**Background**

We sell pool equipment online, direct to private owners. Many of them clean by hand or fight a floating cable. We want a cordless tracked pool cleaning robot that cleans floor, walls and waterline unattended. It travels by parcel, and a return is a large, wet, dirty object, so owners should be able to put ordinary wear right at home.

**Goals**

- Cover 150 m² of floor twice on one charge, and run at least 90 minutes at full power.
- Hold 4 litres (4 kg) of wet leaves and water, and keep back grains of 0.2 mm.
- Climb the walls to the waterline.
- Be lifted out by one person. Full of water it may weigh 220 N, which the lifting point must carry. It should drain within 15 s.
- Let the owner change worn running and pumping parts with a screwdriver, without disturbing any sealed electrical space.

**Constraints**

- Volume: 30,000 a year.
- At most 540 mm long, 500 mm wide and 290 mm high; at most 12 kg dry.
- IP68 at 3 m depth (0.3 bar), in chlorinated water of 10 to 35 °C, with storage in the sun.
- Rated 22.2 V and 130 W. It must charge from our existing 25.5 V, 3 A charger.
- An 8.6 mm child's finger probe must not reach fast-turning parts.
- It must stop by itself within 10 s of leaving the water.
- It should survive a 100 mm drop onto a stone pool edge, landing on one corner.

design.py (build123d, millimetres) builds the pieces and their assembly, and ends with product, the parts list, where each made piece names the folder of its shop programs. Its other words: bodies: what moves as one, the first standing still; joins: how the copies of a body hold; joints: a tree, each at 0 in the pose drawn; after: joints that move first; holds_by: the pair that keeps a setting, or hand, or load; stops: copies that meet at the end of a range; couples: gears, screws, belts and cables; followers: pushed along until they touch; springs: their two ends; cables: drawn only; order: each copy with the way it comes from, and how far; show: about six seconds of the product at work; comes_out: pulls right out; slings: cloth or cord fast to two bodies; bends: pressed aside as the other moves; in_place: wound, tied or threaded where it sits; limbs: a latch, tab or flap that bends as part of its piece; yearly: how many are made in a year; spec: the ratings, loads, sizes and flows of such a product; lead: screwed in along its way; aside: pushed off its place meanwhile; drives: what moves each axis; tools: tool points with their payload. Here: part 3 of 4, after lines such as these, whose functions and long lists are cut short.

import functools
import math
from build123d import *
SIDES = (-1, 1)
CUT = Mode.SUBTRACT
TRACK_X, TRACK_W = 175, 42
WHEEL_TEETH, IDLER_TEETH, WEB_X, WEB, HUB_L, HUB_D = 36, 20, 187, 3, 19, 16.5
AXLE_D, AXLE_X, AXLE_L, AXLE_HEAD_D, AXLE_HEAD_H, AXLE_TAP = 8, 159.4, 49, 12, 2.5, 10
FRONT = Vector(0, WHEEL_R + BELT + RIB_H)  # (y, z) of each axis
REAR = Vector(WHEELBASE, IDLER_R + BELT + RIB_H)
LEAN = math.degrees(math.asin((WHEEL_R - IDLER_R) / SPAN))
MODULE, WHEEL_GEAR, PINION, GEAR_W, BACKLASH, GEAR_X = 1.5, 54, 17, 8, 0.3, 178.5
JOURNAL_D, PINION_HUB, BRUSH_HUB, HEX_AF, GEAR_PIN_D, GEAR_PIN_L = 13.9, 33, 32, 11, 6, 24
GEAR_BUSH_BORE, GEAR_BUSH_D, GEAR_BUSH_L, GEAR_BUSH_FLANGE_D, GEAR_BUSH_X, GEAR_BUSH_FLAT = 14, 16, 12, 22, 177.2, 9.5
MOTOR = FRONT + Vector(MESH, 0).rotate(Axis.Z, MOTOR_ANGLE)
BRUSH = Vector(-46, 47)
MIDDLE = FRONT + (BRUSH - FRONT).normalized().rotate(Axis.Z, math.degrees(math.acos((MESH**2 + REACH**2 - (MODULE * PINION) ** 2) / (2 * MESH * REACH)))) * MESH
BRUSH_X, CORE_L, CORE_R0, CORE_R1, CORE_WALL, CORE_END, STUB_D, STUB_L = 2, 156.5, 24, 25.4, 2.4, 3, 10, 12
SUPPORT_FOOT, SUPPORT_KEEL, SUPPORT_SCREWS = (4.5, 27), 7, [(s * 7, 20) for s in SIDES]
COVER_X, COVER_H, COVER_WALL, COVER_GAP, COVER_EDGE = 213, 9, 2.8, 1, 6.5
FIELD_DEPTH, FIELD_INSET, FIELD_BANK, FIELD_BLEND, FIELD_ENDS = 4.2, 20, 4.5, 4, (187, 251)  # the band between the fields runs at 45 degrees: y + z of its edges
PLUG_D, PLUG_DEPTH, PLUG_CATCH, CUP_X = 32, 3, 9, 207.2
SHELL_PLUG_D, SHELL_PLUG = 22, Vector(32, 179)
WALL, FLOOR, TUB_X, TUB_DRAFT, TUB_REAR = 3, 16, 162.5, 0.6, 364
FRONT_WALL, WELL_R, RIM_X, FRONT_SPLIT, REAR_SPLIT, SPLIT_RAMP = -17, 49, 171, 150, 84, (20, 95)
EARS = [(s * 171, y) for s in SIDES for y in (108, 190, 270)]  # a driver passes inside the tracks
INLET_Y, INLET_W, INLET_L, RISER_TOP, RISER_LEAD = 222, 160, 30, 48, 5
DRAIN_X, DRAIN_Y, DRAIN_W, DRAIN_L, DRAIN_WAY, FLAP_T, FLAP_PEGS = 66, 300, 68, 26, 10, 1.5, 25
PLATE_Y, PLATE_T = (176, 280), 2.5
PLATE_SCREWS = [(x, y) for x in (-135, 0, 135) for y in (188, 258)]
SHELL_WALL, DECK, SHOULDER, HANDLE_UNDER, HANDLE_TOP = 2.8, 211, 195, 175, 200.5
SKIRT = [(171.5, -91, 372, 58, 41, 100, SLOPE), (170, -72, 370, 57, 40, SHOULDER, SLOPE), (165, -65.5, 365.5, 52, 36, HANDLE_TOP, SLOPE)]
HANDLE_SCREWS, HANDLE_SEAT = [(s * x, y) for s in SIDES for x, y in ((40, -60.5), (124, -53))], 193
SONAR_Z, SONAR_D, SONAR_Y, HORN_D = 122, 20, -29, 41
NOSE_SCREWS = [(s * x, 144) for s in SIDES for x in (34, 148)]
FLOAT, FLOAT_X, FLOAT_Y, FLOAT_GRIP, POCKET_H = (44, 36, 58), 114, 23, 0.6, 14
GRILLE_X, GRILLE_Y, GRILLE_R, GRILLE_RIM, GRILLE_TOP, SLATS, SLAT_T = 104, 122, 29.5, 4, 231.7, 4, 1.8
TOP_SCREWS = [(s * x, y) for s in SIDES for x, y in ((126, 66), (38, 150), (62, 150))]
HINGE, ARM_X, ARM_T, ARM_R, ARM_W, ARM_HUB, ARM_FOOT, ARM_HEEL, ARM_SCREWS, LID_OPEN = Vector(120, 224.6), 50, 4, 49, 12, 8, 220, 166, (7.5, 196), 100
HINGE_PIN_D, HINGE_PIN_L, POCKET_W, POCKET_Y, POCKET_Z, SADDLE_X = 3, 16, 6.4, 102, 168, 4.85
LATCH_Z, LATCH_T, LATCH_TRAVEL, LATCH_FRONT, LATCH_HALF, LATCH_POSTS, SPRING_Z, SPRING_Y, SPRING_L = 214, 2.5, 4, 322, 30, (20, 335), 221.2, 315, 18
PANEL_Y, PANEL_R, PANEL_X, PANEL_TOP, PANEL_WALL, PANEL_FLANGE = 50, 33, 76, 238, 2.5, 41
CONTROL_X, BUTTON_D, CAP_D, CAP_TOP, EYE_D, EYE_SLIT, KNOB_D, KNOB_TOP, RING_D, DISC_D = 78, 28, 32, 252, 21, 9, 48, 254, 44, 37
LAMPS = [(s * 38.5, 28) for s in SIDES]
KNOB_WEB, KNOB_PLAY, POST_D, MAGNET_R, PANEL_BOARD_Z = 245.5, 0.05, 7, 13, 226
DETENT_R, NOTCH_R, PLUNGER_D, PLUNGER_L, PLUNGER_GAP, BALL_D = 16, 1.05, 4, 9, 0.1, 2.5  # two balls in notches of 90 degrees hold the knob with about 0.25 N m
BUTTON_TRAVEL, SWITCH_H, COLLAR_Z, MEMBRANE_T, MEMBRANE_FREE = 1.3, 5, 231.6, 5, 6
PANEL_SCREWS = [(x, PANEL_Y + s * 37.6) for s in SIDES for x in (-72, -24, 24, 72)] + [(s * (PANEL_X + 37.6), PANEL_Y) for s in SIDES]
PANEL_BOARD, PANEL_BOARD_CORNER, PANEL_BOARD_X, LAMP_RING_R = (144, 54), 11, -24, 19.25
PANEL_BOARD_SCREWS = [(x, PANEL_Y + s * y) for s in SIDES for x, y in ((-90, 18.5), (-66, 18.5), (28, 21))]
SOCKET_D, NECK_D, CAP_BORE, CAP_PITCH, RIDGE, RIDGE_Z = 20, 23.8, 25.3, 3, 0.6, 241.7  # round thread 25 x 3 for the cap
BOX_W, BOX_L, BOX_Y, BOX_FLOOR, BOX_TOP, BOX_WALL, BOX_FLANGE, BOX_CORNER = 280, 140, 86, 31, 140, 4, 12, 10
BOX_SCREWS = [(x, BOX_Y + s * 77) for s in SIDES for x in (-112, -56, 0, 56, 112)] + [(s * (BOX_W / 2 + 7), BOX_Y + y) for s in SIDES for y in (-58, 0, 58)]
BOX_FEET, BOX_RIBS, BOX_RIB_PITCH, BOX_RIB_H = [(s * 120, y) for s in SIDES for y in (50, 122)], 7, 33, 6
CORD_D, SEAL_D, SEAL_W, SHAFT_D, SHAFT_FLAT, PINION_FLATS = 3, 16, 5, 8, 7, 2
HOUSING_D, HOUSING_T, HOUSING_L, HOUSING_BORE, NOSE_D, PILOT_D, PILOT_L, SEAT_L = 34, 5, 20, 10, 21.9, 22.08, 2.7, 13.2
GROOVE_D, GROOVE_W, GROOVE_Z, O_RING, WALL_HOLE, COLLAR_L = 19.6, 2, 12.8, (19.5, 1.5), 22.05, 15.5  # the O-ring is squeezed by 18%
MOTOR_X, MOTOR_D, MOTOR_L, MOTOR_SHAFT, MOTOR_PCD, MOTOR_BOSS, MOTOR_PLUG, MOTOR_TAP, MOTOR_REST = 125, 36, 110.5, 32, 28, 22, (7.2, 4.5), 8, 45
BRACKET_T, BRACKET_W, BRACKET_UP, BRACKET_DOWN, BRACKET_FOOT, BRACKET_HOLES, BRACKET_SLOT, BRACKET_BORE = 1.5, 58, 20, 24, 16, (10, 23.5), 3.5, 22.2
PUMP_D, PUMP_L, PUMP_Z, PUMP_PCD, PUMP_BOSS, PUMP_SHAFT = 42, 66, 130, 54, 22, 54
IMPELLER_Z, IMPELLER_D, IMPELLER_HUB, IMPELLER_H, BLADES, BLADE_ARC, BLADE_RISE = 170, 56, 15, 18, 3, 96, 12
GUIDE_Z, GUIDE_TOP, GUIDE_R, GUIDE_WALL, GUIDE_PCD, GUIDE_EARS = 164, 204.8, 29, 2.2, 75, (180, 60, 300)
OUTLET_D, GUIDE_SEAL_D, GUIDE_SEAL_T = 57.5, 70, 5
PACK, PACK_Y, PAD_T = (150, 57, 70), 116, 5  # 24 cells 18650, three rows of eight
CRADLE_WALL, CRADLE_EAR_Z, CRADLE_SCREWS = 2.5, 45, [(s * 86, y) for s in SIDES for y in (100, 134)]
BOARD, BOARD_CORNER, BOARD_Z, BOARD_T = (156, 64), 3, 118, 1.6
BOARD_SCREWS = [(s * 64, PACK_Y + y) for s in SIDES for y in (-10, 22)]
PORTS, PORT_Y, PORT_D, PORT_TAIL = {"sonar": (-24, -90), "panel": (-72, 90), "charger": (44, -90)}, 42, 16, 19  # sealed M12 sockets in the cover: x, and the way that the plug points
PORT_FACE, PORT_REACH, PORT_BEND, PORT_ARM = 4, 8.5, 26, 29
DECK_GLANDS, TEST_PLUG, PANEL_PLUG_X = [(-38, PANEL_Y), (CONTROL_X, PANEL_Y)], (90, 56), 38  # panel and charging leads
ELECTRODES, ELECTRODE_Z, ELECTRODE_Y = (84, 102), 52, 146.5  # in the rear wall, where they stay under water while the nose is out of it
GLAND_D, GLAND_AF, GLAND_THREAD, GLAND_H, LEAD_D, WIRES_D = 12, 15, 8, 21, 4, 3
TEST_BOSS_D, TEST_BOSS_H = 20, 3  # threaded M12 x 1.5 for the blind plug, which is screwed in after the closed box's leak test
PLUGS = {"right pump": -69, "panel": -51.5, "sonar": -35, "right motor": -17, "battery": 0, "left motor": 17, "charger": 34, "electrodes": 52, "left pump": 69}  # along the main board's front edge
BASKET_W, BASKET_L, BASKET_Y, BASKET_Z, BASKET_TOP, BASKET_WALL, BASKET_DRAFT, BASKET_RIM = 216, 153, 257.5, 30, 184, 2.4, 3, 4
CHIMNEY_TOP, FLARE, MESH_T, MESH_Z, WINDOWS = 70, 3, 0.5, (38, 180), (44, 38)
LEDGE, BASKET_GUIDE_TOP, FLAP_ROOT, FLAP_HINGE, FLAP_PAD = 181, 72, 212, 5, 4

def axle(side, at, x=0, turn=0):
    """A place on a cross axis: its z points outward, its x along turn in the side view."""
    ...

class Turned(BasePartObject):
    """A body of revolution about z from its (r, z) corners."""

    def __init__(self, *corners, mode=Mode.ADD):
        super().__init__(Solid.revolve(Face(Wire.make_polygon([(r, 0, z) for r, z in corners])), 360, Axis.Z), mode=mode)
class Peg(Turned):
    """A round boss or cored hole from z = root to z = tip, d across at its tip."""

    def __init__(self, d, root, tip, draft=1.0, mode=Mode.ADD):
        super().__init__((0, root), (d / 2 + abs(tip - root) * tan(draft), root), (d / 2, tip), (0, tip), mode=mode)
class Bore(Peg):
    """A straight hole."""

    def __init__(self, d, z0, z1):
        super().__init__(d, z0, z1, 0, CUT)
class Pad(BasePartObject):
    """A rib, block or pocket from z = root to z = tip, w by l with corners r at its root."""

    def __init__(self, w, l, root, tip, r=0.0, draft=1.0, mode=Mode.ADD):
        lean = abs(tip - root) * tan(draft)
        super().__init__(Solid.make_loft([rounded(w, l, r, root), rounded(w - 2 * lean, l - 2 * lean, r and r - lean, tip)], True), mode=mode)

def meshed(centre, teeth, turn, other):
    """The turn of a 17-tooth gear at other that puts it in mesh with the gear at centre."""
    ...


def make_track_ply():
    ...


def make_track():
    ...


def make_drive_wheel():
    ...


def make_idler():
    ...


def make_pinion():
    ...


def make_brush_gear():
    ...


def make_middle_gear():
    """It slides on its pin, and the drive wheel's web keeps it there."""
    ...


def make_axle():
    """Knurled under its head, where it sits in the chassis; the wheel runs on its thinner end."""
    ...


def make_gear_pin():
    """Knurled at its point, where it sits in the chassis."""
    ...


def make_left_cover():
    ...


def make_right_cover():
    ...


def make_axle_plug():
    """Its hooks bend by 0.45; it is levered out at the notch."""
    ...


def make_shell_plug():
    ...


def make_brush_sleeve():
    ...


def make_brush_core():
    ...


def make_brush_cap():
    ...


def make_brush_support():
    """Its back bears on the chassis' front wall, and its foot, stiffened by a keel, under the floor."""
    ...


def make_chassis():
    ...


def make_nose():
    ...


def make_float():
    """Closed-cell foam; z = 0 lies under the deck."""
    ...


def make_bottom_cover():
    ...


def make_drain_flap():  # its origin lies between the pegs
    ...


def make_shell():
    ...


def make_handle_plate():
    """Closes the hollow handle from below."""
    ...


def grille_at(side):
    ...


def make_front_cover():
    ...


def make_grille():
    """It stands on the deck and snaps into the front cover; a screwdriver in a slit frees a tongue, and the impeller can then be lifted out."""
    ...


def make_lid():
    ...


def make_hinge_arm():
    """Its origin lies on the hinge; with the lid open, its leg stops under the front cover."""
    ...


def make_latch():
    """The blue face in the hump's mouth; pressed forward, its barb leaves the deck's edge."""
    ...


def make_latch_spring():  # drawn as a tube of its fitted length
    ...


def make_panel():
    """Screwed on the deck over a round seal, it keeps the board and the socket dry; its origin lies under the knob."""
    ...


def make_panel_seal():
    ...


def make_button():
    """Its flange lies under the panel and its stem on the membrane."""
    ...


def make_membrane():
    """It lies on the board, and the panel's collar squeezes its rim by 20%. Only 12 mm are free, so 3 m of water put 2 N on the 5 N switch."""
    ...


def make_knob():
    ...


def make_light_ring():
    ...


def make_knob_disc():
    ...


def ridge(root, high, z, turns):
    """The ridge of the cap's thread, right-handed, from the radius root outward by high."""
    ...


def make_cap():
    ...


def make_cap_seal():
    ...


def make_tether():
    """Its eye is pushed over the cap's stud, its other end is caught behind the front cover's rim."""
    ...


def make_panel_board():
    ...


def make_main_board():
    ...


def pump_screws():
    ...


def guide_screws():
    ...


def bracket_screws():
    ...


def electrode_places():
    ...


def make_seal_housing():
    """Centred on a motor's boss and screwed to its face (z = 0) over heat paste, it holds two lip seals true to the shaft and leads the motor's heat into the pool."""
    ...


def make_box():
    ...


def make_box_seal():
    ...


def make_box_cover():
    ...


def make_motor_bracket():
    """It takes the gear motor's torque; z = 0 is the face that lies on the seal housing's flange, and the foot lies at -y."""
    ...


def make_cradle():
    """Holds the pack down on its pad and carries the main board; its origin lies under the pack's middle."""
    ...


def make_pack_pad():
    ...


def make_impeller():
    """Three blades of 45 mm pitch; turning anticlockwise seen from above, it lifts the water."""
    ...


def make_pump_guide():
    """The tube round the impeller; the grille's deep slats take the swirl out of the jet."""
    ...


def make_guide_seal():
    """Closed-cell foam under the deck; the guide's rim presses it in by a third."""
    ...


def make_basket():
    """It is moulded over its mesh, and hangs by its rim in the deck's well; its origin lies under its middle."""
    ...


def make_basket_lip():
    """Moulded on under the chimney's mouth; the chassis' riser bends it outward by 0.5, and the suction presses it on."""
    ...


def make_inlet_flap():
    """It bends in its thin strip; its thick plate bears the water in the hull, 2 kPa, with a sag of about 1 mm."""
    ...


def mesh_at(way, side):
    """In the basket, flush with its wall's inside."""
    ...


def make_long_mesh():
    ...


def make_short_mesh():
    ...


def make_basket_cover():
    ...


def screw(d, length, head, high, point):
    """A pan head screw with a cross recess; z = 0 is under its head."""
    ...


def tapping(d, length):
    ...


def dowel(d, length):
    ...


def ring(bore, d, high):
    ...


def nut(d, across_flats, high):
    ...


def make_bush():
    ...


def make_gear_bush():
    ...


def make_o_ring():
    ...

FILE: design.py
def make_shaft_seal():
    r, out, w = SHAFT_D / 2, SEAL_D / 2, SEAL_W
    with BuildPart() as seal:
        Turned((out - 0.3, 0), (out + 0.12, 0.5), (out + 0.12, w - 0.5), (out - 0.3, w), (out - 1.1, w), (out - 1.1, 1.4), (r + 1.6, 1.4), (r + 1.6, w - 0.3), (r + 0.9, w - 0.3), (r, 0.72 * w), (r + 0.8, 1.4), (r + 0.9, 0))
    return seal.part


def make_gear_motor():
    """z = 0 is the gearbox's face; behind it lie the motor, the Hall encoder and its six-way plug."""
    r = MOTOR_D / 2
    with BuildPart() as case:
        Turned((0, 2.5), (MOTOR_BOSS / 2, 2.5), (MOTOR_BOSS / 2, 0), (r, 0), (r, -39.5), (r - 0.1, -39.5), (r - 0.1, 14 - MOTOR_L), (r - 1.9, 14 - MOTOR_L), (r - 1.9, -MOTOR_L), (0, -MOTOR_L))
        with Locations((MOTOR_PLUG[0], 0)):
            Pad(5, 15, -MOTOR_L, -MOTOR_L - MOTOR_PLUG[1], draft=0)
        Bore(SHAFT_D + 0.06, -12, 2.5)
        with PolarLocations(MOTOR_PCD / 2, 4, 45):
            Bore(3, -MOTOR_TAP, 0)
    return case.part


def motor_shaft(length, flat, flats=1):
    with BuildPart() as shaft:
        Turned((0, -12), (SHAFT_D / 2, -12), (SHAFT_D / 2, length - 0.6), (SHAFT_D / 2 - 0.4, length), (0, length))
        with Locations((0, 0, length)), PolarLocations(SHAFT_FLAT, flats):
            Box(SHAFT_D, SHAFT_D, 2 * flat, mode=CUT)
    return shaft.part


def make_pump_motor():
    """z = 0 is the flange's face."""
    r = PUMP_D / 2
    with BuildPart() as case:
        Turned((0, 2), (PUMP_BOSS / 2, 2), (PUMP_BOSS / 2, 0), (r, 0), (r, 12 - PUMP_L), (r - 1, 12 - PUMP_L), (r - 1, -PUMP_L), (0, -PUMP_L))
        Pad(PUMP_D + 4, PUMP_D + 4, 0, -3, 4, 0)
        Bore(SHAFT_D + 0.06, -12, 2)
        with PolarLocations(PUMP_PCD / 2, 4, 45):
            Bore(3.9, -3, 0)
        with PolarLocations(MOTOR_PCD / 2, 4, 45):
            Bore(3, -MOTOR_TAP, 0)
    return case.part


def make_pump_shaft():
    with BuildPart() as shaft:
        add(motor_shaft(PUMP_SHAFT, 15))
        Bore(4, PUMP_SHAFT - 10, PUMP_SHAFT)
    return shaft.part


def make_pack():
    with BuildPart() as pack:
        Pad(*PACK[:2], 0, PACK[2], 9, 0)
    return pack.part


def make_sonar():
    with BuildPart() as sonar:
        Turned((0, 0), (SONAR_D / 2 + 2.5, 0), (SONAR_D / 2 + 2.5, 2), (SONAR_D / 2, 2), (SONAR_D / 2, FRONT_WALL - SONAR_Y - 0.6), (SONAR_D / 2 - 0.6, FRONT_WALL - SONAR_Y), (0, FRONT_WALL - SONAR_Y))
    return sonar.part


def make_socket():
    """z = 0 lies under its flange; a round thread above for the cap, M20 x 1.5 below for the nut."""
    high = CAP_TOP - PANEL_TOP - 4.2
    with BuildPart() as socket:
        Turned((0, -15), (SOCKET_D / 2 - 3, -15), (SOCKET_D / 2 - 3, -10), (SOCKET_D / 2, -10), (SOCKET_D / 2, 0), (17, 0), (17, 0.6), (NECK_D / 2, 0.6), (NECK_D / 2, high), (8, high), (8, 1), (0, 1))
        add(ridge(NECK_D / 2, RIDGE, RIDGE_Z - PANEL_TOP - 0.8, 1.9))
        with GridLocations(6, 1, 2, 1):
            Peg(2.4, 1, high - 2, 0)
    return socket.part


def gland(bore):
    """z = 0 lies under its hexagon; M12 x 1.5. Without a bore it is a blind plug."""
    with BuildPart() as body:
        add(nut(GLAND_D - 1, GLAND_AF, 4))
        Peg(GLAND_D, 4, -GLAND_THREAD, 0)
        if bore:
            Turned((0, 4), (6.2, 4), (6.2, 5), (7.2, 5), (7.2, 14), (4.7, GLAND_H - 1), (0, GLAND_H - 1))
            add(Pos(0, 0, 5) * nut(GLAND_D, GLAND_AF, 7.5))
            Bore(bore, -GLAND_THREAD, GLAND_H)
    return body.part


def make_port():
    """M12 panel socket; z = 0 lies under its flange, with M16 x 1.5 for the nut. Contacts and coding are left out."""
    r, floor = PORT_D / 2, PORT_FACE - 9
    with BuildPart() as socket:
        Turned((0, -PORT_TAIL), (3.4, -PORT_TAIL), (3.4, -15), (r, -15), (r, 0), (10, 0), (10, PORT_FACE - 0.4), (9.6, PORT_FACE), (6, PORT_FACE), (6, floor), (4.2, floor), (4.2, PORT_FACE - 0.5), (0, PORT_FACE - 0.5))
    return socket.part

def make_port_plug():
    """Angled M12 cable plug; z = 0 is the end of its threaded ring, and the lead leaves along x."""
    with BuildPart() as body:
        Turned((4.35, 0), (5.6, 0), (6, 0.4), (6, PORT_REACH), (10, PORT_REACH), (10, 14), (9.5, 14), (9.5, PORT_BEND + 6), (6, PORT_BEND + 9.5), (0, PORT_BEND + 9.5), (0, 9), (4.35, 9))
        with Locations(Location((0, 0, PORT_BEND), (0, 90, 0))):
            Turned((0, 0), (8, 0), (8, PORT_ARM - 10), (8.7, PORT_ARM - 10), (8.7, PORT_ARM), (0, PORT_ARM))
            Bore(LEAD_D + 0.1, PORT_ARM - 12, PORT_ARM)
    return body.part


def make_light_pipe():
    with BuildPart() as pipe:
        Turned((0, 0.8), (1.2, 0.65), (1.9, 0), (1.5, 0), (1.5, -8.5), (0, -8.5))
    return pipe.part


def make_plunger():
    """z = 0 is its nose, whose rolled lip keeps the ball."""
    r, room = PLUNGER_D / 2, BALL_D / 2 + 0.05
    with BuildPart() as body:
        Turned((0, PLUNGER_L), (r - 0.3, PLUNGER_L), (r, PLUNGER_L - 0.3), (r, 0.3), (r - 0.3, 0), (1.23, 0), (1.23, 0.15), (room, 0.15), (room, 5.5), (0, 5.5))
        with Locations((0, 0, PLUNGER_L)):
            Box(2 * PLUNGER_D, 0.6, 1.4, mode=CUT)
    return body.part


def make_plunger_ball():
    with BuildPart() as ball:
        Sphere(BALL_D / 2)
    return ball.part


# ---------------------------------------------------------------- places
WHEEL_TURN = -LEAN
PINION_TURN = meshed(FRONT, WHEEL_GEAR, WHEEL_TURN, MOTOR)
MIDDLE_TURN = meshed(FRONT, WHEEL_GEAR, WHEEL_TURN, MIDDLE)
BRUSH_TURN = meshed(MIDDLE, PINION, MIDDLE_TURN, BRUSH) - 3 * 360 / PINION
AXLES = [(s, at) for s in SIDES for at in (FRONT, REAR)]
FLIP = Rot(180, 0, 0)
COVER_TOP, DECK_UNDER, PACK_Z, WASHER_T = BOX_TOP + BOX_WALL, DECK - SHELL_WALL, BOX_FLOOR + BOX_WALL, 0.8
KNOB_AT, GASKET = Pos(0, PANEL_Y), 1  # sealing washers of 1.2 are squeezed to this
PORT_PLUG_Z = COVER_TOP + GASKET + PORT_FACE - PORT_REACH
BALL_Z = PANEL_TOP - NOTCH_R + BALL_D / math.sqrt(2)


def from_above(places, z):
    return [Pos(x, y, z) for x, y in places]


def from_below(places, z):
    return [Pos(x, y, z) * FLIP for x, y in places]


def motor_at(side):
    return Location(Plane((side * MOTOR_X, MOTOR.X, MOTOR.Y), x_dir=(0, side, 0), z_dir=(side, 0, 0)))


def pump_at(side, z):
    return Location((side * GRILLE_X, GRILLE_Y, z), 90 - 90 * side)


def port_at(name, z):
    return Location((PORTS[name][0], PORT_Y, z), PORTS[name][1])


if __name__ == "__main__":
    track, ply, wheel, idler, pinion, middle, brush_gear = make_track(), make_track_ply(), make_drive_wheel(), make_idler(), make_pinion(), make_middle_gear(), make_brush_gear()
    pin, bush, gear_bush, axle_plug, shell_plug, gear_pin = make_axle(), make_bush(), make_gear_bush(), make_axle_plug(), make_shell_plug(), make_gear_pin()
    sleeve, core, core_cap, foam, drain_flap = make_brush_sleeve(), make_brush_core(), make_brush_cap(), make_float(), make_drain_flap()
    arm, hinge_pin, light_pipe, long_mesh, short_mesh = make_hinge_arm(), dowel(HINGE_PIN_D, HINGE_PIN_L), make_light_pipe(), make_long_mesh(), make_short_mesh()
    gear_motor, gear_shaft, bracket, shaft_seal = make_gear_motor(), motor_shaft(MOTOR_SHAFT, 13.5, PINION_FLATS), make_motor_bracket(), make_shaft_seal()
    pump_motor, pump_shaft, impeller, guide = make_pump_motor(), make_pump_shaft(), make_impeller(), make_pump_guide()
    housing, o_ring, guide_seal, grille, plunger, ball = make_seal_housing(), make_o_ring(), make_guide_seal(), make_grille(), make_plunger(), make_plunger_ball()
    cable_gland, gland_seal, gland_nut, electrode, washer = gland(LEAD_D + 0.1), ring(GLAND_D, GLAND_AF, 1.2), nut(GLAND_D, GLAND_AF, 2.8), dowel(3, 20), ring(3.2, 9, WASHER_T)
    port, port_plug, port_seal, port_nut = make_port(), make_port_plug(), ring(PORT_D, 20, 1.2), nut(PORT_D, 19, 3)
    screw_13, screw_16, small_9, small_13 = tapping(3.5, 13), tapping(3.5, 16), tapping(2.9, 9.5), tapping(2.9, 13)
    m4, m3 = screw(4, 10, 8, 3.1, (3.1, 0.5)), screw(3, 12, 5.6, 2.4, (2.3, 0.4))
    motor_faces = [*[motor_at(s) for s in SIDES], *[pump_at(s, PUMP_Z) for s in SIDES]]
    latch_posts = [(s * LATCH_POSTS[0], LATCH_POSTS[1]) for s in SIDES]
    through = [*from_above([TEST_PLUG], COVER_TOP), *from_below(DECK_GLANDS, DECK_UNDER)]
    assembly = Compound(children=[
        make_chassis(),  # Chassis-1
        make_nose(),  # Nose-1
        *[Location((x, FRONT_WALL + 2.95, z), (-90, 0, 0)) * screw_16 for x, z in NOSE_SCREWS],  # Nose screw
        Location((0, FRONT_WALL, SONAR_Z), (90, 0, 0)) * make_sonar(),  # Sonar-1
        make_bottom_cover(),  # Bottom cover-1
        *[Pos(s * DRAIN_X, PLATE_Y[1] - 6, FLOOR - FLAP_T) * drain_flap for s in SIDES],  # Drain flap
        *[p * screw_13 for p in from_below(PLATE_SCREWS, FLOOR - PLATE_T)],  # Bottom screw
        *[axle(s, at, AXLE_X) * pin for s, at in AXLES],  # Axle
        *[axle(s, MIDDLE, GEAR_X + GEAR_W - GEAR_PIN_L) * gear_pin for s in SIDES],  # Gear pin
        *[axle(s, at, GEAR_BUSH_X) * FLIP * gear_bush for s in SIDES for at in (MOTOR, BRUSH)],  # Gear bush
        *[axle(s, FRONT, WEB_X, WHEEL_TURN) * wheel for s in SIDES],  # Drive wheel
        *[axle(s, REAR, WEB_X, WHEEL_TURN) * idler for s in SIDES],  # Idler
        *[axle(s, at, WEB_X) * p * bush for s, at in AXLES for p in (Pos(), Pos(0, 0, HUB_L) * FLIP)],  # Bush
        *[axle(s, FRONT, TRACK_X, WHEEL_TURN) * track for s in SIDES],  # Track
        *[axle(s, FRONT, TRACK_X, WHEEL_TURN) * ply for s in SIDES],  # Track ply
        *[axle(s, MOTOR, GEAR_X, PINION_TURN) * pinion for s in SIDES],  # Pinion
        *[axle(s, MIDDLE, GEAR_X, MIDDLE_TURN) * middle for s in SIDES],  # Middle gear
        *[axle(s, BRUSH, GEAR_X, BRUSH_TURN) * brush_gear for s in SIDES],  # Brush gear
        axle(-1, Vector(0, 0), COVER_X) * make_right_cover(),  # Right cover-1
        axle(1, Vector(0, 0), COVER_X) * make_left_cover(),  # Left cover-1
        *[axle(s, at, CUP_X + 3.4) * m4 for s, at in AXLES],  # Axle screw
        *[axle(s, at, COVER_X + COVER_H - FIELD_DEPTH, -90) * axle_plug for s, at in AXLES],  # Axle plug
        make_brush_support(),  # Brush support-1
        *[p * screw_13 for p in from_below(SUPPORT_SCREWS, FLOOR - 3)],  # Support screw
        *[axle(s, BRUSH, BRUSH_X, BRUSH_TURN) * core for s in SIDES],  # Brush core
        *[axle(s, BRUSH, BRUSH_X + CORE_L, BRUSH_TURN) * core_cap for s in SIDES],  # Brush cap
        *[axle(s, BRUSH, BRUSH_X, BRUSH_TURN) * sleeve for s in SIDES],  # Brush sleeve
        make_box(),  # Box-1
        *[p * screw_13 for p in from_below(BOX_FEET, FLOOR)],  # Foot screw
        *[p * housing for p in motor_faces],  # Seal housing
        *[p * Pos(0, 0, SEAT_L - k * SEAL_W) * shaft_seal for p in motor_faces for k in (1, 2)],  # Shaft seal
        *[p * Pos(0, 0, GROOVE_Z) * o_ring for p in motor_faces],  # O-ring
        *[motor_at(s) * gear_motor for s in SIDES],  # Gear motor
        *[axle(s, MOTOR, MOTOR_X, PINION_TURN) * gear_shaft for s in SIDES],  # Gear motor shaft
        *[motor_at(s) * Pos(0, 0, HOUSING_T) * bracket for s in SIDES],  # Motor bracket
        *[face * p * Pos(0, 0, HOUSING_T + t) * m3 for face, t in zip(motor_faces, (BRACKET_T, BRACKET_T, 0, 0)) for p in PolarLocations(MOTOR_PCD / 2, 4, 45)],  # Motor screw
        *[p * screw_13 for p in from_above(bracket_screws(), MOTOR.Y - BRACKET_DOWN + BRACKET_T)],  # Bracket screw
        Pos(0, PACK_Y, PACK_Z) * make_pack(),  # Battery-1
        Pos(0, PACK_Y, PACK_Z + PACK[2]) * make_pack_pad(),  # Battery pad-1
        Pos(0, PACK_Y) * make_cradle(),  # Cradle-1
        *[p * screw_13 for p in from_above(CRADLE_SCREWS, CRADLE_EAR_Z + 3)],  # Cradle screw
        Pos(0, PACK_Y, BOARD_Z) * make_main_board(),  # Main board-1
        *[p * small_9 for p in from_above(BOARD_SCREWS, BOARD_Z + BOARD_T)],  # Board screw
        Pos(0, BOX_Y, BOX_TOP - 2.3 + CORD_D / 2 - 0.35) * make_box_seal(),  # Box seal-1
        make_box_cover(),  # Box cover-1
        *[p * screw_16 for p in from_above(BOX_SCREWS, COVER_TOP)],  # Box screw
        *[pump_at(s, PUMP_Z) * pump_motor for s in SIDES],  # Pump motor
        *[pump_at(s, PUMP_Z) * pump_shaft for s in SIDES],  # Pump shaft
        *[p * screw_13 for p in from_below(pump_screws(), PUMP_Z - 3)],  # Pump screw
        *[pump_at(s, IMPELLER_Z) * impeller for s in SIDES],  # Impeller
        *[pump_at(s, IMPELLER_Z + IMPELLER_H - 1) * m4 for s in SIDES],  # Impeller screw
        *[pump_at(s, GUIDE_Z) * guide for s in SIDES],  # Pump guide
        *[p * screw_13 for p in from_above(guide_screws(), GUIDE_Z + 3)],  # Guide screw
        port_at("sonar", COVER_TOP + GASKET) * port,  # Sonar port-1
        port_at("panel", COVER_TOP + GASKET) * port,  # Panel port-1
        port_at("charger", COVER_TOP + GASKET) * port,  # Charger port-1
        *[port_at(name, COVER_TOP - 0.1) * port_seal for name in PORTS],  # Port seal
        *[port_at(name, BOX_TOP - 3) * port_nut for name in PORTS],  # Port nut
        port_at("sonar", PORT_PLUG_Z) * port_plug,  # Sonar connector-1
        port_at("panel", PORT_PLUG_Z) * port_plug,  # Panel connector-1
        port_at("charger", PORT_PLUG_Z) * port_plug,  # Charger connector-1
        through[0] * Pos(0, 0, GASKET) * gland(0),  # Test plug-1
        *[p * Pos(0, 0, GASKET) * cable_gland for p in through[1:]],  # Gland
        *[p * Pos(0, 0, -0.1) * gland_seal for p in through],  # Gland seal
        *[p * Pos(0, 0, -2.8 - SHELL_WALL) * gland_nut for p in through[1:]],  # Gland nut
        *[p * electrode for p in electrode_places()],  # Electrode
        Pos(0, BASKET_Y) * make_basket(),  # Basket-1
        Pos(0, BASKET_Y) * make_basket_lip(),  # Basket lip-1
        *[Pos(0, BASKET_Y) * mesh_at(0, s) * long_mesh for s in SIDES],  # Long mesh
        *[Pos(0, BASKET_Y) * mesh_at(1, s) * short_mesh for s in SIDES],  # Short mesh
        Pos(0, BASKET_Y, CHIMNEY_TOP) * make_inlet_flap(),  # Inlet flap-1
        Pos(0, BASKET_Y) * make_basket_cover(),  # Basket cover-1
        make_shell(),  # Shell-1
        *[Pos(s * FLOAT_X, FLOAT_Y, DECK_UNDER) * foam for s in SIDES],  # Float
        *[pump_at(s, DECK_UNDER - GUIDE_SEAL_T) * guide_seal for s in SIDES],  # Guide seal
        *[p * screw_13 for p in from_below(EARS, REAR_SPLIT - WALL)],  # Shell screw
        *[axle(s, SHELL_PLUG, SKIRT[1][0] + 0.1) * shell_plug for s in SIDES],  # Shell plug
        make_handle_plate(),  # Handle plate-1
        *[p * small_13 for p in from_below(HANDLE_SCREWS, HANDLE_SEAT)],  # Handle screw
        KNOB_AT * make_panel(),  # Panel-1
        Pos(0, PANEL_Y, DECK + 0.75) * make_panel_seal(),  # Panel seal-1
        *[p * small_13 for p in from_below(PANEL_SCREWS, DECK_UNDER)],  # Panel screw
        Pos(PANEL_BOARD_X, PANEL_Y, PANEL_BOARD_Z) * make_panel_board(),  # Panel board-1
        *[p * small_9 for p in from_below(PANEL_BOARD_SCREWS, PANEL_BOARD_Z)],  # Panel board screw
        *[p * light_pipe for p in from_above(LAMPS, PANEL_TOP)],  # Light pipe
        Pos(-CONTROL_X, PANEL_Y) * make_button(),  # Button-1
        Pos(-CONTROL_X, PANEL_Y) * make_membrane(),  # Membrane-1
        Pos(CONTROL_X, PANEL_Y, PANEL_TOP + 0.8) * make_socket(),  # Socket-1
        Pos(CONTROL_X, PANEL_Y, PANEL_TOP - 0.1) * ring(SOCKET_D, 33, 1),  # Socket seal-1
        Pos(CONTROL_X, PANEL_Y, PANEL_TOP - PANEL_WALL - 3) * nut(SOCKET_D, 24, 3),  # Socket nut-1
        Pos(CONTROL_X, PANEL_Y) * make_cap(),  # Cap-1
        Pos(CONTROL_X, PANEL_Y, CAP_TOP - 3.7) * make_cap_seal(),  # Cap seal-1
        Pos(CONTROL_X, 0) * make_tether(),  # Tether-1
        KNOB_AT * make_knob(),  # Knob-1
        KNOB_AT * make_light_ring(),  # Light ring-1
        KNOB_AT * Pos(0, 0, KNOB_TOP) * make_knob_disc(),  # Knob disc-1
        KNOB_AT * Pos(0, MAGNET_R, PANEL_TOP + 0.55) * dowel(6, 3),  # Magnet-1
        *[KNOB_AT * Pos(s * DETENT_R, 0, PANEL_TOP + PLUNGER_GAP) * plunger for s in SIDES],  # Plunger
        *[KNOB_AT * Pos(s * DETENT_R, 0, BALL_Z) * ball for s in SIDES],  # Plunger ball
        KNOB_AT * Pos(0, 0, KNOB_WEB + KNOB_PLAY) * washer,  # Knob washer-1
        KNOB_AT * Pos(0, 0, KNOB_WEB + KNOB_PLAY + WASHER_T) * small_9,  # Knob screw-1
        make_front_cover(),  # Front cover-1
        *[p * small_13 for p in from_below(TOP_SCREWS, DECK_UNDER)],  # Top screw
        *[grille_at(s) * grille for s in SIDES],  # Grille
        make_lid(),  # Lid-1
        *[Pos(s * ARM_X, HINGE.X, HINGE.Y) * arm for s in SIDES],  # Hinge arm
        *[axle(s, HINGE, ARM_X - HINGE_PIN_L / 2) * hinge_pin for s in SIDES],  # Hinge pin
        *[p * small_9 for p in from_below([(s * ARM_X + k * ARM_SCREWS[0], ARM_SCREWS[1]) for s in SIDES for k in SIDES], ARM_FOOT - 3)],  # Arm screw
        make_latch(),  # Latch-1
        Location((0, SPRING_Y, SPRING_Z), (-90, 0, 0)) * make_latch_spring(),  # Latch spring-1
        *[p * washer for p in from_below(latch_posts, LATCH_Z - 0.2)],  # Latch washer
        *[p * small_9 for p in from_below(latch_posts, LATCH_Z - 0.2 - WASHER_T)],  # Latch screw
    ])


def copies(name, *numbers):
    return [f"{name}-{n}" for n in numbers]


def first(name, count):
    return copies(name, *range(1, count + 1))


def made(name, material, finish, **more):
    return {name: {"folder": name.lower().replace(" ", "_"), "material": material, "finish": finish, **more}}


def bought(name, what, material, finish, grams, **more):
    return {name: {"bought": what, "material": material, "finish": finish, "grams": grams, **more}}


def standard(what, *names):
    return {name: {"bought": what, "material": "stainless steel 316", "finish": "stainless steel"} for name in names}


def thread(male, d, pitch, z0, z1, at=(0, 0)):
    return {"male": male, "d": d, "pitch": pitch, "from": [at[0], at[1], z0], "to": [at[0], at[1], z1]}


def put(names, way, travel):
    return {"put": names if isinstance(names, list) else [names], "from": way, "travel": travel}


def hinge(name, moves, at, axis, on="frame", **more):
    return {"name": name, "type": "hinge", "on": on, "moves": moves, "at": list(at), "axis": axis, **more}


UP, DOWN, AHEAD, ASTERN = [0, 0, 1], [0, 0, -1], [0, -1, 0], [0, 1, 0]
HANDS = [("right", -1, 1), ("left", 1, 2)]  # name, side and copy number
GREY, GLOSS, DARK, BLUE = "#5c5f66 plastic", "#0b0b0c plastic", "#222326 plastic", "#2a6bf2 plastic"
GEAR_MOTOR = "planetary gear motor 36 mm, 24 V, 110 rpm, 1.5 N m, 1 A, Hall encoder, ordered with a stainless double-flat shaft 8 x 32"
PUMP_MOTOR = "brushless motor 42 mm with built-in driver and thermal cut-out, 24 V 55 W, 3000 rpm, 0.14 N m, stainless shaft 8 x 54"
PLUNGER = "ball plunger M4 x 9, slot, stainless, 4 to 9 N"
PORT_KINDS = {"Sonar": "A, 4 pins, 4 A", "Panel": "A, 8 pins, 2 A", "Charger": "D, 4 pins, 4 A"}  # no plug fits another socket
RATIO = WHEEL_GEAR / PINION
FACE_THREADS = [thread(False, 3, 0.5, 0, -MOTOR_TAP, tuple(p.position)) for p in PolarLocations(MOTOR_PCD / 2, 4, 45)]
TEST_THREAD = thread(False, GLAND_D, 1.5, COVER_TOP, BOX_TOP - TEST_BOSS_H, TEST_PLUG)


def wheel_steps(name, n, bushes, s):
    return [{"group": f"{name} {n}", "steps": [{"put": [f"{name}-{n}"]}, put(f"Bush-{bushes}", [-s, 0, 0], 20), put(f"Bush-{bushes + 1}", [s, 0, 0], 20)]}, put(f"@{name} {n}", [s, 0, 0], 60)]


def sealed_motor(n, motor, way, *under_screws):
    """The seals are pressed into the housing, and the housing is screwed on the motor, on the bench."""
    back = [-w for w in way]
    seals = [{"put": [f"Seal housing-{n}"]}, put(f"Shaft seal-{2 * n - 1}", back, 20), put(f"Shaft seal-{2 * n}", back, 20), put(f"O-ring-{n}", way, 15)]
    steps = [{"put": motor}, {"group": f"seals {n}", "steps": seals}, put(f"@seals {n}", way, 60), *under_screws, put(copies("Motor screw", *range(4 * n - 3, 4 * n + 1)), way, 25)]
    return {"group": f"motor {n}", "steps": steps}


def motor_steps(n, s):
    return [sealed_motor(n, [f"Gear motor-{n}", f"Gear motor shaft-{n}"], [s, 0, 0], put(f"Motor bracket-{n}", [s, 0, 0], 50)),
            {"put": [f"@motor {n}"], "path": [[-s * 23, 0, 0], [0, 0, 110]]}, put(copies("Bracket screw", 2 * n - 1, 2 * n), UP, 110)]


def pump_steps(n):
    return [sealed_motor(n + 2, [f"Pump motor-{n}", f"Pump shaft-{n}"], UP), put(f"@motor {n + 2}", DOWN, 70)]


def brush_steps(n, s):
    steps = [{"put": [f"Brush core-{n}"]}, put(f"Brush cap-{n}", [s, 0, 0], 30), put(f"Brush sleeve-{n}", [-s, 0, 0], 170)]
    return [{"group": f"brush half {n}", "steps": steps}, put(f"@brush half {n}", [s, 0, 0], 30)]


def side_steps(hand, s, n):
    out = [s, 0, 0]
    return [put(f"Pinion-{n}", out, 60), put(f"Brush gear-{n}", out, 60), put(f"Middle gear-{n}", out, 30),
            *wheel_steps("Drive wheel", n, 4 * n - 3, s), *wheel_steps("Idler", n, 4 * n - 1, s),
            {"group": f"track {n}", "steps": [{"put": [f"Track ply-{n}"]}, put(f"Track-{n}", out, 50)]}, put(f"@track {n}", out, 60),  # the rubber is pressed round the ply
            put(f"{hand.title()} cover-1", out, 30), put(copies("Axle screw", 2 * n - 1, 2 * n), out, 30), put(copies("Axle plug", 2 * n - 1, 2 * n), out, 20)]


def arm_steps(n):
    return [{"group": f"arm {n}", "steps": [{"put": [f"Hinge arm-{n}"]}, put(f"Hinge pin-{n}", [1, 0, 0], 20)]}, put(f"@arm {n}", DOWN, 40)]


def lead(d, finish, *stations):
    """A cable through stations of (x, y, z, direction)."""
    return {"d": d, "finish": finish, "through": [["frame", list(s[:3]), s[3]] for s in stations]}


def plugged(name, way):
    return PLUGS[name], PACK_Y - BOARD[1] / 2 + 1, BOARD_Z + BOARD_T + 0.9 + LEAD_D / 2, way


def under_port(name):
    """From a socket's solder ends to its plug on the main board; a loop in front of the gear motors lets the box's cover be lifted by 150."""
    x, y, end = PORTS[name][0], BOX_Y - BOX_L / 2 + 11.3, PLUGS[name]
    return lead(LEAD_D, "yellow rubber", (x, PORT_Y, COVER_TOP + GASKET - PORT_TAIL, DOWN), (x, y, 90, DOWN), (x, y, 62, DOWN), (x - 14, y, 48, [-1, 0, 0]), (x - 28, y, 62, UP), (x - 28, y, 90, UP),
                (0.7 * (x - 28) + 0.3 * end, 48, 117, [(end - x + 28) / 50, 1, 0.3]), plugged(name, ASTERN))


def pump_lead(hand, s):
    """Its loop lies behind the gear motor."""
    y = 77
    return lead(3.5, "black rubber", (s * GRILLE_X, GRILLE_Y - PUMP_D / 2, 98, AHEAD), (s * GRILLE_X, y, 74, DOWN), (s * 82, y, 50, [-s, 0, 0]), (s * 42, y, 50, [-s, 0, 0]), (s * 28, y, 64, UP),
                (s * 42, y, 78, [s, 0, 0]), (s * 69, 66, 106, UP), plugged(f"{hand} pump", ASTERN))


def from_port(name):
    x, way = PORTS[name]
    return x, PORT_Y + math.copysign(PORT_ARM, way), PORT_PLUG_Z + PORT_BEND, ASTERN if way > 0 else AHEAD


def into_pod(k, z):
    x, y = DECK_GLANDS[k]
    return (x, y, DECK_UNDER - GLAND_H, UP), (x, y, z, UP)


# Rails: the pack gives 22.2 V (25.2 V full) through a 10 A fuse. A MOSFET feeds the motor rail (7.4 A at most); the controller turns it off
#   at the power button and when the electrodes have been dry for a second (five on a wall), and the charger's voltage blocks it directly.
#   A step-down converter gives 5 V 0.5 A and a regulator 3.3 V 0.2 A; the button or the charger wakes them, so the lamps show the charge.
# Gear motors: one DRV8871 bridge each, limited to 1.2 A, which spares the gears in a jam; a six-core lead carries motor and Hall encoder. They have no brake.
# Pump motors: built-in drivers on the motor rail, 2.5 A each; four cores (supply, return, speed, tacho).
# Sonar: 5 V and a serial line, four cores. Panel (button, knob sensors, lamps): eight cores. Socket: 25.5 V 3 A, of which a diode takes 0.3 V; two cores.
# These three are screwed to the dry box while the top is held 200 above its place; their loops then fold under the deck.
#   The plugs on the boards and the electrodes' crimps are not drawn
CABLES = [
    lead(LEAD_D, "red rubber", (0, PACK_Y - PACK[1] / 2, 90, AHEAD), (0, 66, 106, UP), plugged("battery", ASTERN)),
    *[lead(WIRES_D, "black rubber", (s * (MOTOR_X - MOTOR_L - MOTOR_PLUG[1]), MOTOR.X + s * MOTOR_PLUG[0], MOTOR.Y, [-s, 0, 0]), (-s * 2, MOTOR.X + s * MOTOR_PLUG[0], MOTOR.Y + 13, UP),
           (s * 12, 60, 109, [s * 0.4, 0.4, 1]), plugged(f"{hand} motor", ASTERN)) for hand, s, n in HANDS],
    *[pump_lead(hand, s) for hand, s, n in HANDS],
    *[lead(1.4, "yellow rubber", (x, ELECTRODE_Y, ELECTRODE_Z, AHEAD), (96 + k, 120, 57, AHEAD), (96 + k, 100, 57, AHEAD), (93 + k, 84, 76, UP), (76 + k, 78, 100 + k, [-1, -0.3, 0.3]), (PLUGS["electrodes"] + 2 + k, 72, 113, UP),
           (PLUGS["electrodes"] + k, *plugged("electrodes", ASTERN)[1:])) for k, x in zip(SIDES, ELECTRODES)],
    *[under_port(name) for name in PORTS],
    lead(LEAD_D, "black rubber", from_port("sonar"), (-11, -2, 162, [1, 0, -0.5]), (0, -2, 143, DOWN), (0, -2, 137, DOWN), (0, FRONT_WALL, SONAR_Z, AHEAD)),
    lead(LEAD_D, "black rubber", from_port("panel"), (-56, 87, 164, [1, 0, 0]), (60, 87, 164, [1, 0, 0]), (74, 87, 178, UP), (60, 87, 192, [-1, 0, 0]), (4, 87, 192, [-1, 0, 0]),
         (-31, 81, 178, [-1, -0.9, -0.7]), (-38, 64, 173, AHEAD), *into_pod(0, DECK_UNDER + GLAND_THREAD - GASKET)),
    lead(1.2, "yellow rubber", (*DECK_GLANDS[0], DECK_UNDER + GLAND_THREAD - GASKET, UP), (-43, PANEL_Y, 220.5, [-1, 0, 0]), (-72, PANEL_Y, 219, [-1, 0, 0]), (-80, PANEL_Y - 7, 218, AHEAD), (-72, PANEL_Y - 14, 217, [1, 0, 0]),
         (-20, PANEL_Y - 14, 217, [1, 0, 0]), (PANEL_PLUG_X - 8, PANEL_Y, PANEL_BOARD_Z - 2.5, [1, 0, 0])),  # the panel lead's bare cores, side by side
    lead(LEAD_D, "red rubber", from_port("charger"), (29, -2, 172, [-1, 0, 0.35]), (-10, 0, 184, [-1, 0, 0]), (-66, 0, 184, [-1, 0, 0]), (-79, 13, 186, ASTERN), (-66, 26, 188, [1, 0, 0]), (36, 16, 188, [1, 0, 0]),
         (71, 20, 177, [1, 0.8, -0.6]), (78, 36, 173, ASTERN), *into_pod(1, PANEL_TOP - 14.2)),
]

product = {
    "name": "Cordless tracked pool cleaning robot",
    "yearly": 30000,
    "pieces": {
        **made("Chassis", "ASA", GREY), **made("Nose", "ASA", GREY), **made("Shell", "ASA", GREY), **made("Handle plate", "ASA", GREY), **made("Shell plug", "ASA", GREY),
        **made("Left cover", "ASA", GREY), **made("Right cover", "ASA", GREY), **made("Axle plug", "ASA", GREY), **made("Bottom cover", "ASA", DARK),
        **made("Front cover", "ASA", GLOSS), **made("Lid", "ASA", GLOSS), **made("Hinge arm", "PA6-GF30", DARK), **made("Latch", "acetal (POM)", BLUE),
        **made("Latch spring", "stainless steel 304", "stainless steel"),
        **made("Float", "foam", "white foam"), **made("Drain flap", "silicone", "grey silicone"),
        **made("Track", "rubber EPDM", "black rubber"), **made("Drive wheel", "acetal (POM)", DARK), **made("Idler", "acetal (POM)", DARK),
        **made("Pinion", "PBT-GF30", "#e4dcb8 plastic"), **made("Middle gear", "acetal (POM)", "white plastic"), **made("Brush gear", "acetal (POM)", "white plastic"),
        **made("Axle", "stainless steel 316", "stainless steel", threads=[thread(False, 4, 0.7, AXLE_L, AXLE_L - AXLE_TAP)]), **made("Gear pin", "stainless steel 316", "stainless steel"),
        **made("Brush core", "ABS", "#a9acb2 plastic"), **made("Brush cap", "ABS", "#a9acb2 plastic"), **made("Brush sleeve", "TPE", "black rubber"), **made("Brush support", "acetal (POM)", DARK),
        **made("Box", "PC-ABS V0", DARK), **made("Box cover", "PC-ABS V0", DARK, threads=[TEST_THREAD]), **made("Box seal", "silicone", "white silicone"), **made("Cradle", "ABS V0", DARK), **made("Battery pad", "foam", "black foam"),
        **made("Motor bracket", "galvanised steel DX51D", "zinc steel"), **made("Main board", "FR4", "green"), **made("Panel board", "FR4", "green"),
        **made("Seal housing", "aluminium 6061-T6", "dark grey anodised aluminium"),
        **made("Impeller", "PA6-GF30", BLUE), **made("Pump guide", "ABS", DARK), **made("Guide seal", "foam", "black foam"), **made("Grille", "ASA", GLOSS),
        **made("Basket", "PP", "white plastic"), **made("Basket cover", "PP", "white plastic"), **made("Long mesh", "fabric", "light grey fabric"), **made("Short mesh", "fabric", "light grey fabric"),
        **made("Inlet flap", "silicone", "grey silicone"), **made("Basket lip", "TPE", "black rubber"),
        **made("Panel", "PC", "#1b1c1e plastic"),  # smoked, so that the ring's lamps shine through it
        **made("Panel seal", "silicone", "white silicone"), **made("Button", "ASA", "#2a2a2c plastic"), **made("Membrane", "silicone", "white silicone"),
        **made("Knob", "ASA", GLOSS, threads=[thread(False, PLUNGER_D, 0.7, PANEL_TOP + 0.15, KNOB_WEB, (s * DETENT_R, 0)) for s in SIDES]), **made("Light ring", "PC", "#3fa2ff plastic"), **made("Knob disc", "ASA", GLOSS),
        **made("Cap", "PP", BLUE), **made("Cap seal", "silicone", "white silicone"), **made("Tether", "TPE", BLUE),
        **bought("Gear motor", GEAR_MOTOR, "steel", "zinc steel", 409, threads=FACE_THREADS),
        **bought("Gear motor shaft", GEAR_MOTOR, "stainless steel 316", "stainless steel", 17),

        **bought("Pump motor", PUMP_MOTOR, "aluminium and steel", "black", 500, threads=FACE_THREADS),
        **bought("Pump shaft", PUMP_MOTOR, "stainless steel 316", "stainless steel", 25, threads=[thread(False, 4, 0.7, PUMP_SHAFT, PUMP_SHAFT - 10)]),
        **bought("Battery", "lithium-ion battery pack 6S4P of 18650 cells, 22.2 V 10200 mAh, with protection board and thermistor", "cells in PVC wrap", "blue plastic", 1250),
        **bought("Sonar", "ultrasonic ranging sensor 20 mm, potted, IP68, 5 V 0.1 W", "potted ceramic", "#0d1c3a plastic", 14),
        **bought("Socket", "charging socket M20, 2 gold-plated pins, IP68, 30 V 5 A", "PA6 and brass", "black plastic", 14, threads=[thread(True, SOCKET_D, 1.5, 0, -10)]),
        **bought("Socket nut", "hex lock nut M20x1.5, 24 across flats, 3 high", "brass, nickel plated", "nickel", 4.7, threads=[thread(False, SOCKET_D, 1.5, 0, 3)]),
        **bought("Socket seal", "sealing washer 20 x 33 x 1, EPDM", "rubber EPDM", "black rubber", 0.6),
        **bought("Gland", "submersible gland for 4 mm cable, thread M12 x 1.5 x 8, 15 across flats, 21 high, PA6, IP68", "PA6", "light grey plastic", 3.8, threads=[thread(True, GLAND_D, 1.5, 0, -GLAND_THREAD)]),
        **bought("Test plug", "blind plug M12 x 1.5, nylon, IP68", "PA6", "light grey plastic", 2, threads=[thread(True, GLAND_D, 1.5, 0, -GLAND_THREAD)]),
        **bought("Gland nut", "hex lock nut M12x1.5, 15 across flats, 2.8 high", "brass, nickel plated", "nickel", 1.9, threads=[thread(False, GLAND_D, 1.5, 0, 2.8)]),
        **bought("Gland seal", "sealing washer 12 x 15 x 1.2, EPDM", "rubber EPDM", "black rubber", 0.1),
        **{name: entry for part, kind in PORT_KINDS.items() for name, entry in {
            **bought(f"{part} port", f"circular connector M12 {kind}, panel, front mount, stainless, potted, IP68", "stainless steel 316", "stainless steel", 20,
                     threads=[thread(True, PORT_D, 1.5, 0, -15), thread(False, 12, 1, PORT_FACE, PORT_FACE - 9)]),
            **bought(f"{part} connector", f"circular cable plug M12 {kind}, angled, stainless ring, IP68", "PA6 and stainless steel", "black plastic", 22, threads=[thread(True, 12, 1, 0, PORT_REACH)])}.items()},
        **bought("Port nut", "hex lock nut M16x1.5, 19 across flats, 3 high", "brass, nickel plated", "nickel", 2.8, threads=[thread(False, PORT_D, 1.5, 0, 3)]),
        **bought("Port seal", "sealing washer 16 x 20 x 1.2, EPDM", "rubber EPDM", "black rubber", 0.2),
        **bought("Shaft seal", "rotary shaft seal 8 x 16 x 5, FKM", "rubber FKM", "black rubber", 1.5), "O-ring": {"bought": "ORING 19.5x1.5", "material": "rubber FKM", "finish": "black rubber"},
        **bought("Track ply", "endless woven polyester belt 1070 x 36 x 0.5, open weave, dipped for rubber", "fabric", "black fabric", 14),
        **bought("Gear bush", "flanged plain bush 14 x 16 x 12, flange 22, plastic, for water, ordered with one flat on its flange", "PA6", "grey plastic", 1.1),
        **bought("Bush", "acetal flange bushing for water, bore 8, seat 10, 7.5 long", "acetal (POM)", "grey plastic", 0.5),
        **bought("Light pipe", "panel light pipe 3 x 8.5", "PC", "white plastic", 0.1),
        **bought("Plunger", PLUNGER, "stainless steel 316", "stainless steel", 0.67, threads=[thread(True, PLUNGER_D, 0.7, 0, PLUNGER_L)]),
        **bought("Plunger ball", PLUNGER, "stainless steel 316", "stainless steel", 0.06),
        "Magnet": {"bought": "MAGNET 6x3"},  # epoxy-coated, and potted in its pocket
        **bought("Knob washer", "large washer ISO7093 M3, 9 x 0.8, A4", "stainless steel 316", "stainless steel", 0.35),
        **bought("Latch washer", "large washer ISO7093 M3, 9 x 0.8, A4", "stainless steel 316", "stainless steel", 0.35),
        **bought("Hinge pin", "centre-grooved pin ISO8742 3 x 16, A4", "stainless steel 316", "stainless steel", 0.9), **standard("ISO2338 3x20", "Electrode"),
        **standard("ISO7045 M4x10", "Axle screw", "Impeller screw"), **standard("ISO7045 M3x12", "Motor screw"),  # all with a locking patch
        **standard("TAPPING 3.5x16", "Nose screw", "Box screw"),
        **standard("TAPPING 3.5x13", "Bottom screw", "Support screw", "Foot screw", "Bracket screw", "Cradle screw", "Pump screw", "Guide screw", "Shell screw"),
        **standard("TAPPING 2.9x13", "Handle screw", "Panel screw", "Top screw"),
        **standard("TAPPING 2.9x9.5", "Board screw", "Panel board screw", "Knob screw", "Arm screw", "Latch screw"),
    },
    "bodies": {
        "frame": ["Chassis-1"],
        **{f"{hand} {body}": names for hand, s, n in HANDS for body, names in (
            ("wheel", [f"Drive wheel-{n}", *copies("Bush", 4 * n - 3, 4 * n - 2)]),
            ("idler", [f"Idler-{n}", *copies("Bush", 4 * n - 1, 4 * n)]),
            ("pinion", [f"Pinion-{n}", f"Gear motor shaft-{n}"]),
            ("middle gear", [f"Middle gear-{n}"]),
            ("brush", [f"Brush core-{n}", f"Brush cap-{n}", f"Brush sleeve-{n}", f"Brush gear-{n}"]),
            ("impeller", [f"Impeller-{n}", f"Pump shaft-{n}", f"Impeller screw-{n}"]))},
        "lid": ["Lid-1", *first("Hinge arm", 2), *first("Hinge pin", 2), *first("Arm screw", 4), "Latch spring-1", *first("Latch washer", 2), *first("Latch screw", 2)],
        "latch": ["Latch-1"],
        "knob": ["Knob-1", "Light ring-1", "Knob disc-1", "Magnet-1", *first("Plunger", 2)],
        **{f"{hand} detent": [f"Plunger ball-{n}"] for hand, s, n in HANDS},
        "button": ["Button-1"],
        "cap": ["Cap-1", "Cap seal-1"],
        "basket": ["Basket-1", "Basket lip-1", *first("Long mesh", 2), *first("Short mesh", 2), "Inlet flap-1", "Basket cover-1"],
    },
    "joins": [
        *[[a, "Chassis-1", "press"] for a in first("Axle", 4) + first("Gear pin", 2) + first("Gear bush", 4)],
        *[[f"Bush-{4 * n - k}", f"{wheel}-{n}", "press"] for n in (1, 2) for k, wheel in ((3, "Drive wheel"), (2, "Drive wheel"), (1, "Idler"), (0, "Idler"))],
        *[[f"Axle plug-{2 * n - k}", f"{hand.title()} cover-1", "snap"] for hand, s, n in HANDS for k in (0, 1)],
        *[[a, "Shell-1", "glue"] for a in first("Shell plug", 2) + first("Guide seal", 2)],
        *[[a, "Front cover-1", "snap"] for a in first("Grille", 2)],
        *[[a, "Shell-1", "press"] for a in first("Float", 2)],
        *[[f"Shaft seal-{2 * n - k}", f"Seal housing-{n}", "press"] for n in (1, 2, 3, 4) for k in (0, 1)],
        *[[a, "Box-1", "glue"] for a in first("Electrode", 2)],
        *[join for n in (1, 2) for join in ([f"Brush cap-{n}", f"Brush core-{n}", "weld"], [f"Brush sleeve-{n}", f"Brush core-{n}", "press"], [f"Hinge pin-{n}", f"Hinge arm-{n}", "press"],
                                            [f"Track-{n}", f"Track ply-{n}", "overmould"], ["Basket-1", f"Long mesh-{n}", "overmould"], ["Basket-1", f"Short mesh-{n}", "overmould"],
                                            [f"Light pipe-{n}", "Panel-1", "glue"])],
        ["Basket lip-1", "Basket-1", "overmould"], ["Inlet flap-1", "Basket-1", "snap"], ["Battery pad-1", "Battery-1", "glue"], ["Basket cover-1", "Basket-1", "snap"], ["Cap seal-1", "Cap-1", "press"],
        ["Light ring-1", "Knob-1", "glue"], ["Magnet-1", "Knob-1", "glue"],
        ["Knob disc-1", "Light ring-1", "glue"],  # adhesive tape: it peels off for the screw and the plungers
    ],
    "joints": [
        *[hinge(f"{hand} {body}", f"{hand} {body}", (s * x, at.X, at.Y), [1, 0, 0]) for hand, s, n in HANDS
          for body, at, x in (("wheel", FRONT, WEB_X + HUB_L / 2), ("idler", REAR, WEB_X + HUB_L / 2), ("pinion", MOTOR, MOTOR_X), ("middle gear", MIDDLE, GEAR_X + GEAR_W / 2), ("brush", BRUSH, CORE_L / 2))],
        *[hinge(f"{hand} impeller", f"{hand} impeller", (s * GRILLE_X, GRILLE_Y, PUMP_Z), UP) for hand, s, n in HANDS],
        hinge("lid", "lid", (0, HINGE.X, HINGE.Y), [1, 0, 0], range=[0, LID_OPEN], after={"latch": LATCH_TRAVEL}, holds_by=["Latch-1", "Shell-1"]),
        {"name": "latch", "type": "slide", "on": "lid", "moves": "latch", "at": [0, LATCH_POSTS[1], LATCH_Z], "axis": AHEAD, "range": [0, LATCH_TRAVEL]},
        hinge("mode knob", "knob", (0, PANEL_Y, PANEL_TOP), UP, holds_by=["Plunger ball-1", "Panel-1"]),
        *[{"name": f"{hand} detent", "type": "slide", "on": "knob", "moves": f"{hand} detent", "at": [s * DETENT_R, PANEL_Y, BALL_Z], "axis": UP, "range": [0, 0.6]} for hand, s, n in HANDS],
        {"name": "power button", "type": "slide", "on": "frame", "moves": "button", "at": [-CONTROL_X, PANEL_Y, PANEL_TOP], "axis": DOWN, "range": [0, BUTTON_TRAVEL], "holds_by": ["Membrane-1", "Button-1"]},
        {"name": "cap", "type": "screw", "on": "frame", "moves": "cap", "at": [CONTROL_X, PANEL_Y, RIDGE_Z], "axis": UP, "pitch": CAP_PITCH, "range": [0, 1080], "comes_out": True, "holds_by": ["Cap seal-1", "Socket-1"]},
        {"name": "basket", "type": "slide", "on": "frame", "moves": "basket", "at": [0, BASKET_Y, BASKET_Z], "axis": UP, "range": [0, 220], "after": {"latch": LATCH_TRAVEL, "lid": LID_OPEN}, "comes_out": True,
         "holds_by": "hand"},  # it hangs on the deck's ledge, where its weight and the suction hold it
    ],
    "stops": [{"joint": "lid", "at": 0, "between": ["Lid-1", "Shell-1"]}, {"joint": "lid", "at": LID_OPEN, "between": ["Hinge arm-1", "Front cover-1"]},
              {"joint": "latch", "at": 0, "between": ["Latch-1", "Lid-1"]}, {"joint": "latch", "at": LATCH_TRAVEL, "between": ["Latch-1", "Lid-1"]},
              {"joint": "power button", "at": 0, "between": ["Button-1", "Panel-1"]}, {"joint": "basket", "at": 0, "between": ["Basket-1", "Shell-1"]}],
    "couples": [couple for hand, s, n in HANDS for couple in (
        {"follows": f"{hand} pinion", "drive": f"{hand} wheel", "ratio": -RATIO, "between": [f"Pinion-{n}", f"Drive wheel-{n}"]},
        {"follows": f"{hand} middle gear", "drive": f"{hand} wheel", "ratio": -RATIO, "between": [f"Middle gear-{n}", f"Drive wheel-{n}"]},
        {"follows": f"{hand} brush", "drive": f"{hand} middle gear", "ratio": -1, "between": [f"Brush gear-{n}", f"Middle gear-{n}"]},
        {"follows": f"{hand} idler", "drive": f"{hand} wheel", "between": [f"Idler-{n}", f"Drive wheel-{n}"], "belt": f"Track-{n}"})],
    "followers": [{"joint": f"{hand} detent", "between": [f"Plunger ball-{n}", "Panel-1"], "toward": -1} for hand, s, n in HANDS],
    "limbs": [  # silicone that bends: the inlet flap that suction lifts, and the drain flaps that fall open out of the water
        {"name": "inlet flap", "of": "Inlet flap-1", "box": [[-INLET_W, FLAP_ROOT - BASKET_Y, -1], [INLET_W, 0, FLAP_PAD + 1]], "at": [0, FLAP_ROOT, CHIMNEY_TOP + FLAP_T], "axis": [1, 0, 0], "range": [0, 60]},
        *[{"name": f"{hand} drain flap", "of": f"Drain flap-{n}", "box": [[-DRAIN_W, 8, -1], [DRAIN_W, 2 * DRAIN_L, FLAP_T + 1]], "at": [s * DRAIN_X, PLATE_Y[1] + 2, FLOOR - FLAP_T], "axis": [-1, 0, 0], "range": [0, 20]}
          for hand, s, n in HANDS]],
    "slings": [["Tether-1", "frame", "cap"]],  # a soft moulded strap, whose eye turns on the cap's stud
    "bends": [["Membrane-1", "Button-1"]],
    "springs": [{"copy": "Latch spring-1", "from": ["lid", [0, SPRING_Y, SPRING_Z]], "to": ["latch", [0, SPRING_Y + SPRING_L, SPRING_Z]]}],
    "drives": [drive for hand, s, n in HANDS for drive in (
        {"joint": f"{hand} wheel", "by": [f"Gear motor-{n}", f"Gear motor shaft-{n}"], "rated": 4.2, "peak": 5.1, "speed": 160},
        {"joint": f"{hand} impeller", "by": [f"Pump motor-{n}", f"Pump shaft-{n}"], "rated": 0.14, "peak": 0.15, "speed": 16600})],
    "tools": [{"on": "Basket-1", "at": [0, BASKET_Y, 100], "payload_kg": 4}],  # 4 litres of wet leaves and water
    "cables": CABLES,
    "order": [
        {"put": ["Chassis-1"]},
        *[step for hand, s, n in HANDS for step in (put(copies("Axle", 2 * n - 1, 2 * n), [-s, 0, 0], 60), put(copies("Gear bush", 2 * n - 1, 2 * n), [s, 0, 0], 20), put(f"Gear pin-{n}", [s, 0, 0], 40))],
        {"group": "belly", "steps": [{"put": ["Bottom cover-1"]}, put(first("Drain flap", 2), UP, 10)]}, put("@belly", DOWN, 20), put(first("Bottom screw", 6), DOWN, 20),
        {"group": "nose", "steps": [{"put": ["Nose-1"]}, put("Sonar-1", ASTERN, 50)]}, put("@nose", AHEAD, 80), put(first("Nose screw", 4), ASTERN, 30),
        {"group": "brush", "steps": [{"put": ["Brush support-1"]}, *[step for hand, s, n in HANDS for step in brush_steps(n, s)]]}, put("@brush", AHEAD, 130), put(first("Support screw", 2), DOWN, 20),
        {"group": "dry box", "steps": [
            {"put": ["Box-1"]}, put(first("Electrode", 2), ASTERN, 30), *[step for hand, s, n in HANDS for step in motor_steps(n, s)],
            put("Battery-1", UP, 120), put("Battery pad-1", UP, 50), put("Cradle-1", UP, 110), put(first("Cradle screw", 4), UP, 110),
            put("Main board-1", UP, 40), put(first("Board screw", 4), UP, 40), put("Box seal-1", UP, 10),
            {"group": "box cover", "steps": [
                {"put": ["Box cover-1"]},
                put(first("Port seal", 3), UP, 10), put([f"{part} port-1" for part in PORT_KINDS], UP, 30), put(first("Port nut", 3), DOWN, 25),
                *pump_steps(1), *pump_steps(2), put(first("Pump screw", 8), DOWN, 80)]},
            put("@box cover", UP, 90), put(first("Box screw", len(BOX_SCREWS)), UP, 30), put("Gland seal-1", UP, 10), put("Test plug-1", UP, 30),
            put(first("Impeller", 2), UP, 30), put(first("Impeller screw", 2), UP, 20), put(first("Pump guide", 2), UP, 40), put(first("Guide screw", 6), UP, 70)]},
        put("@dry box", UP, 180), put(first("Foot screw", 4), DOWN, 20),
        *[step for hand, s, n in HANDS for step in side_steps(hand, s, n)],
        put([f"{part} connector-1" for part in PORT_KINDS], UP, 20),
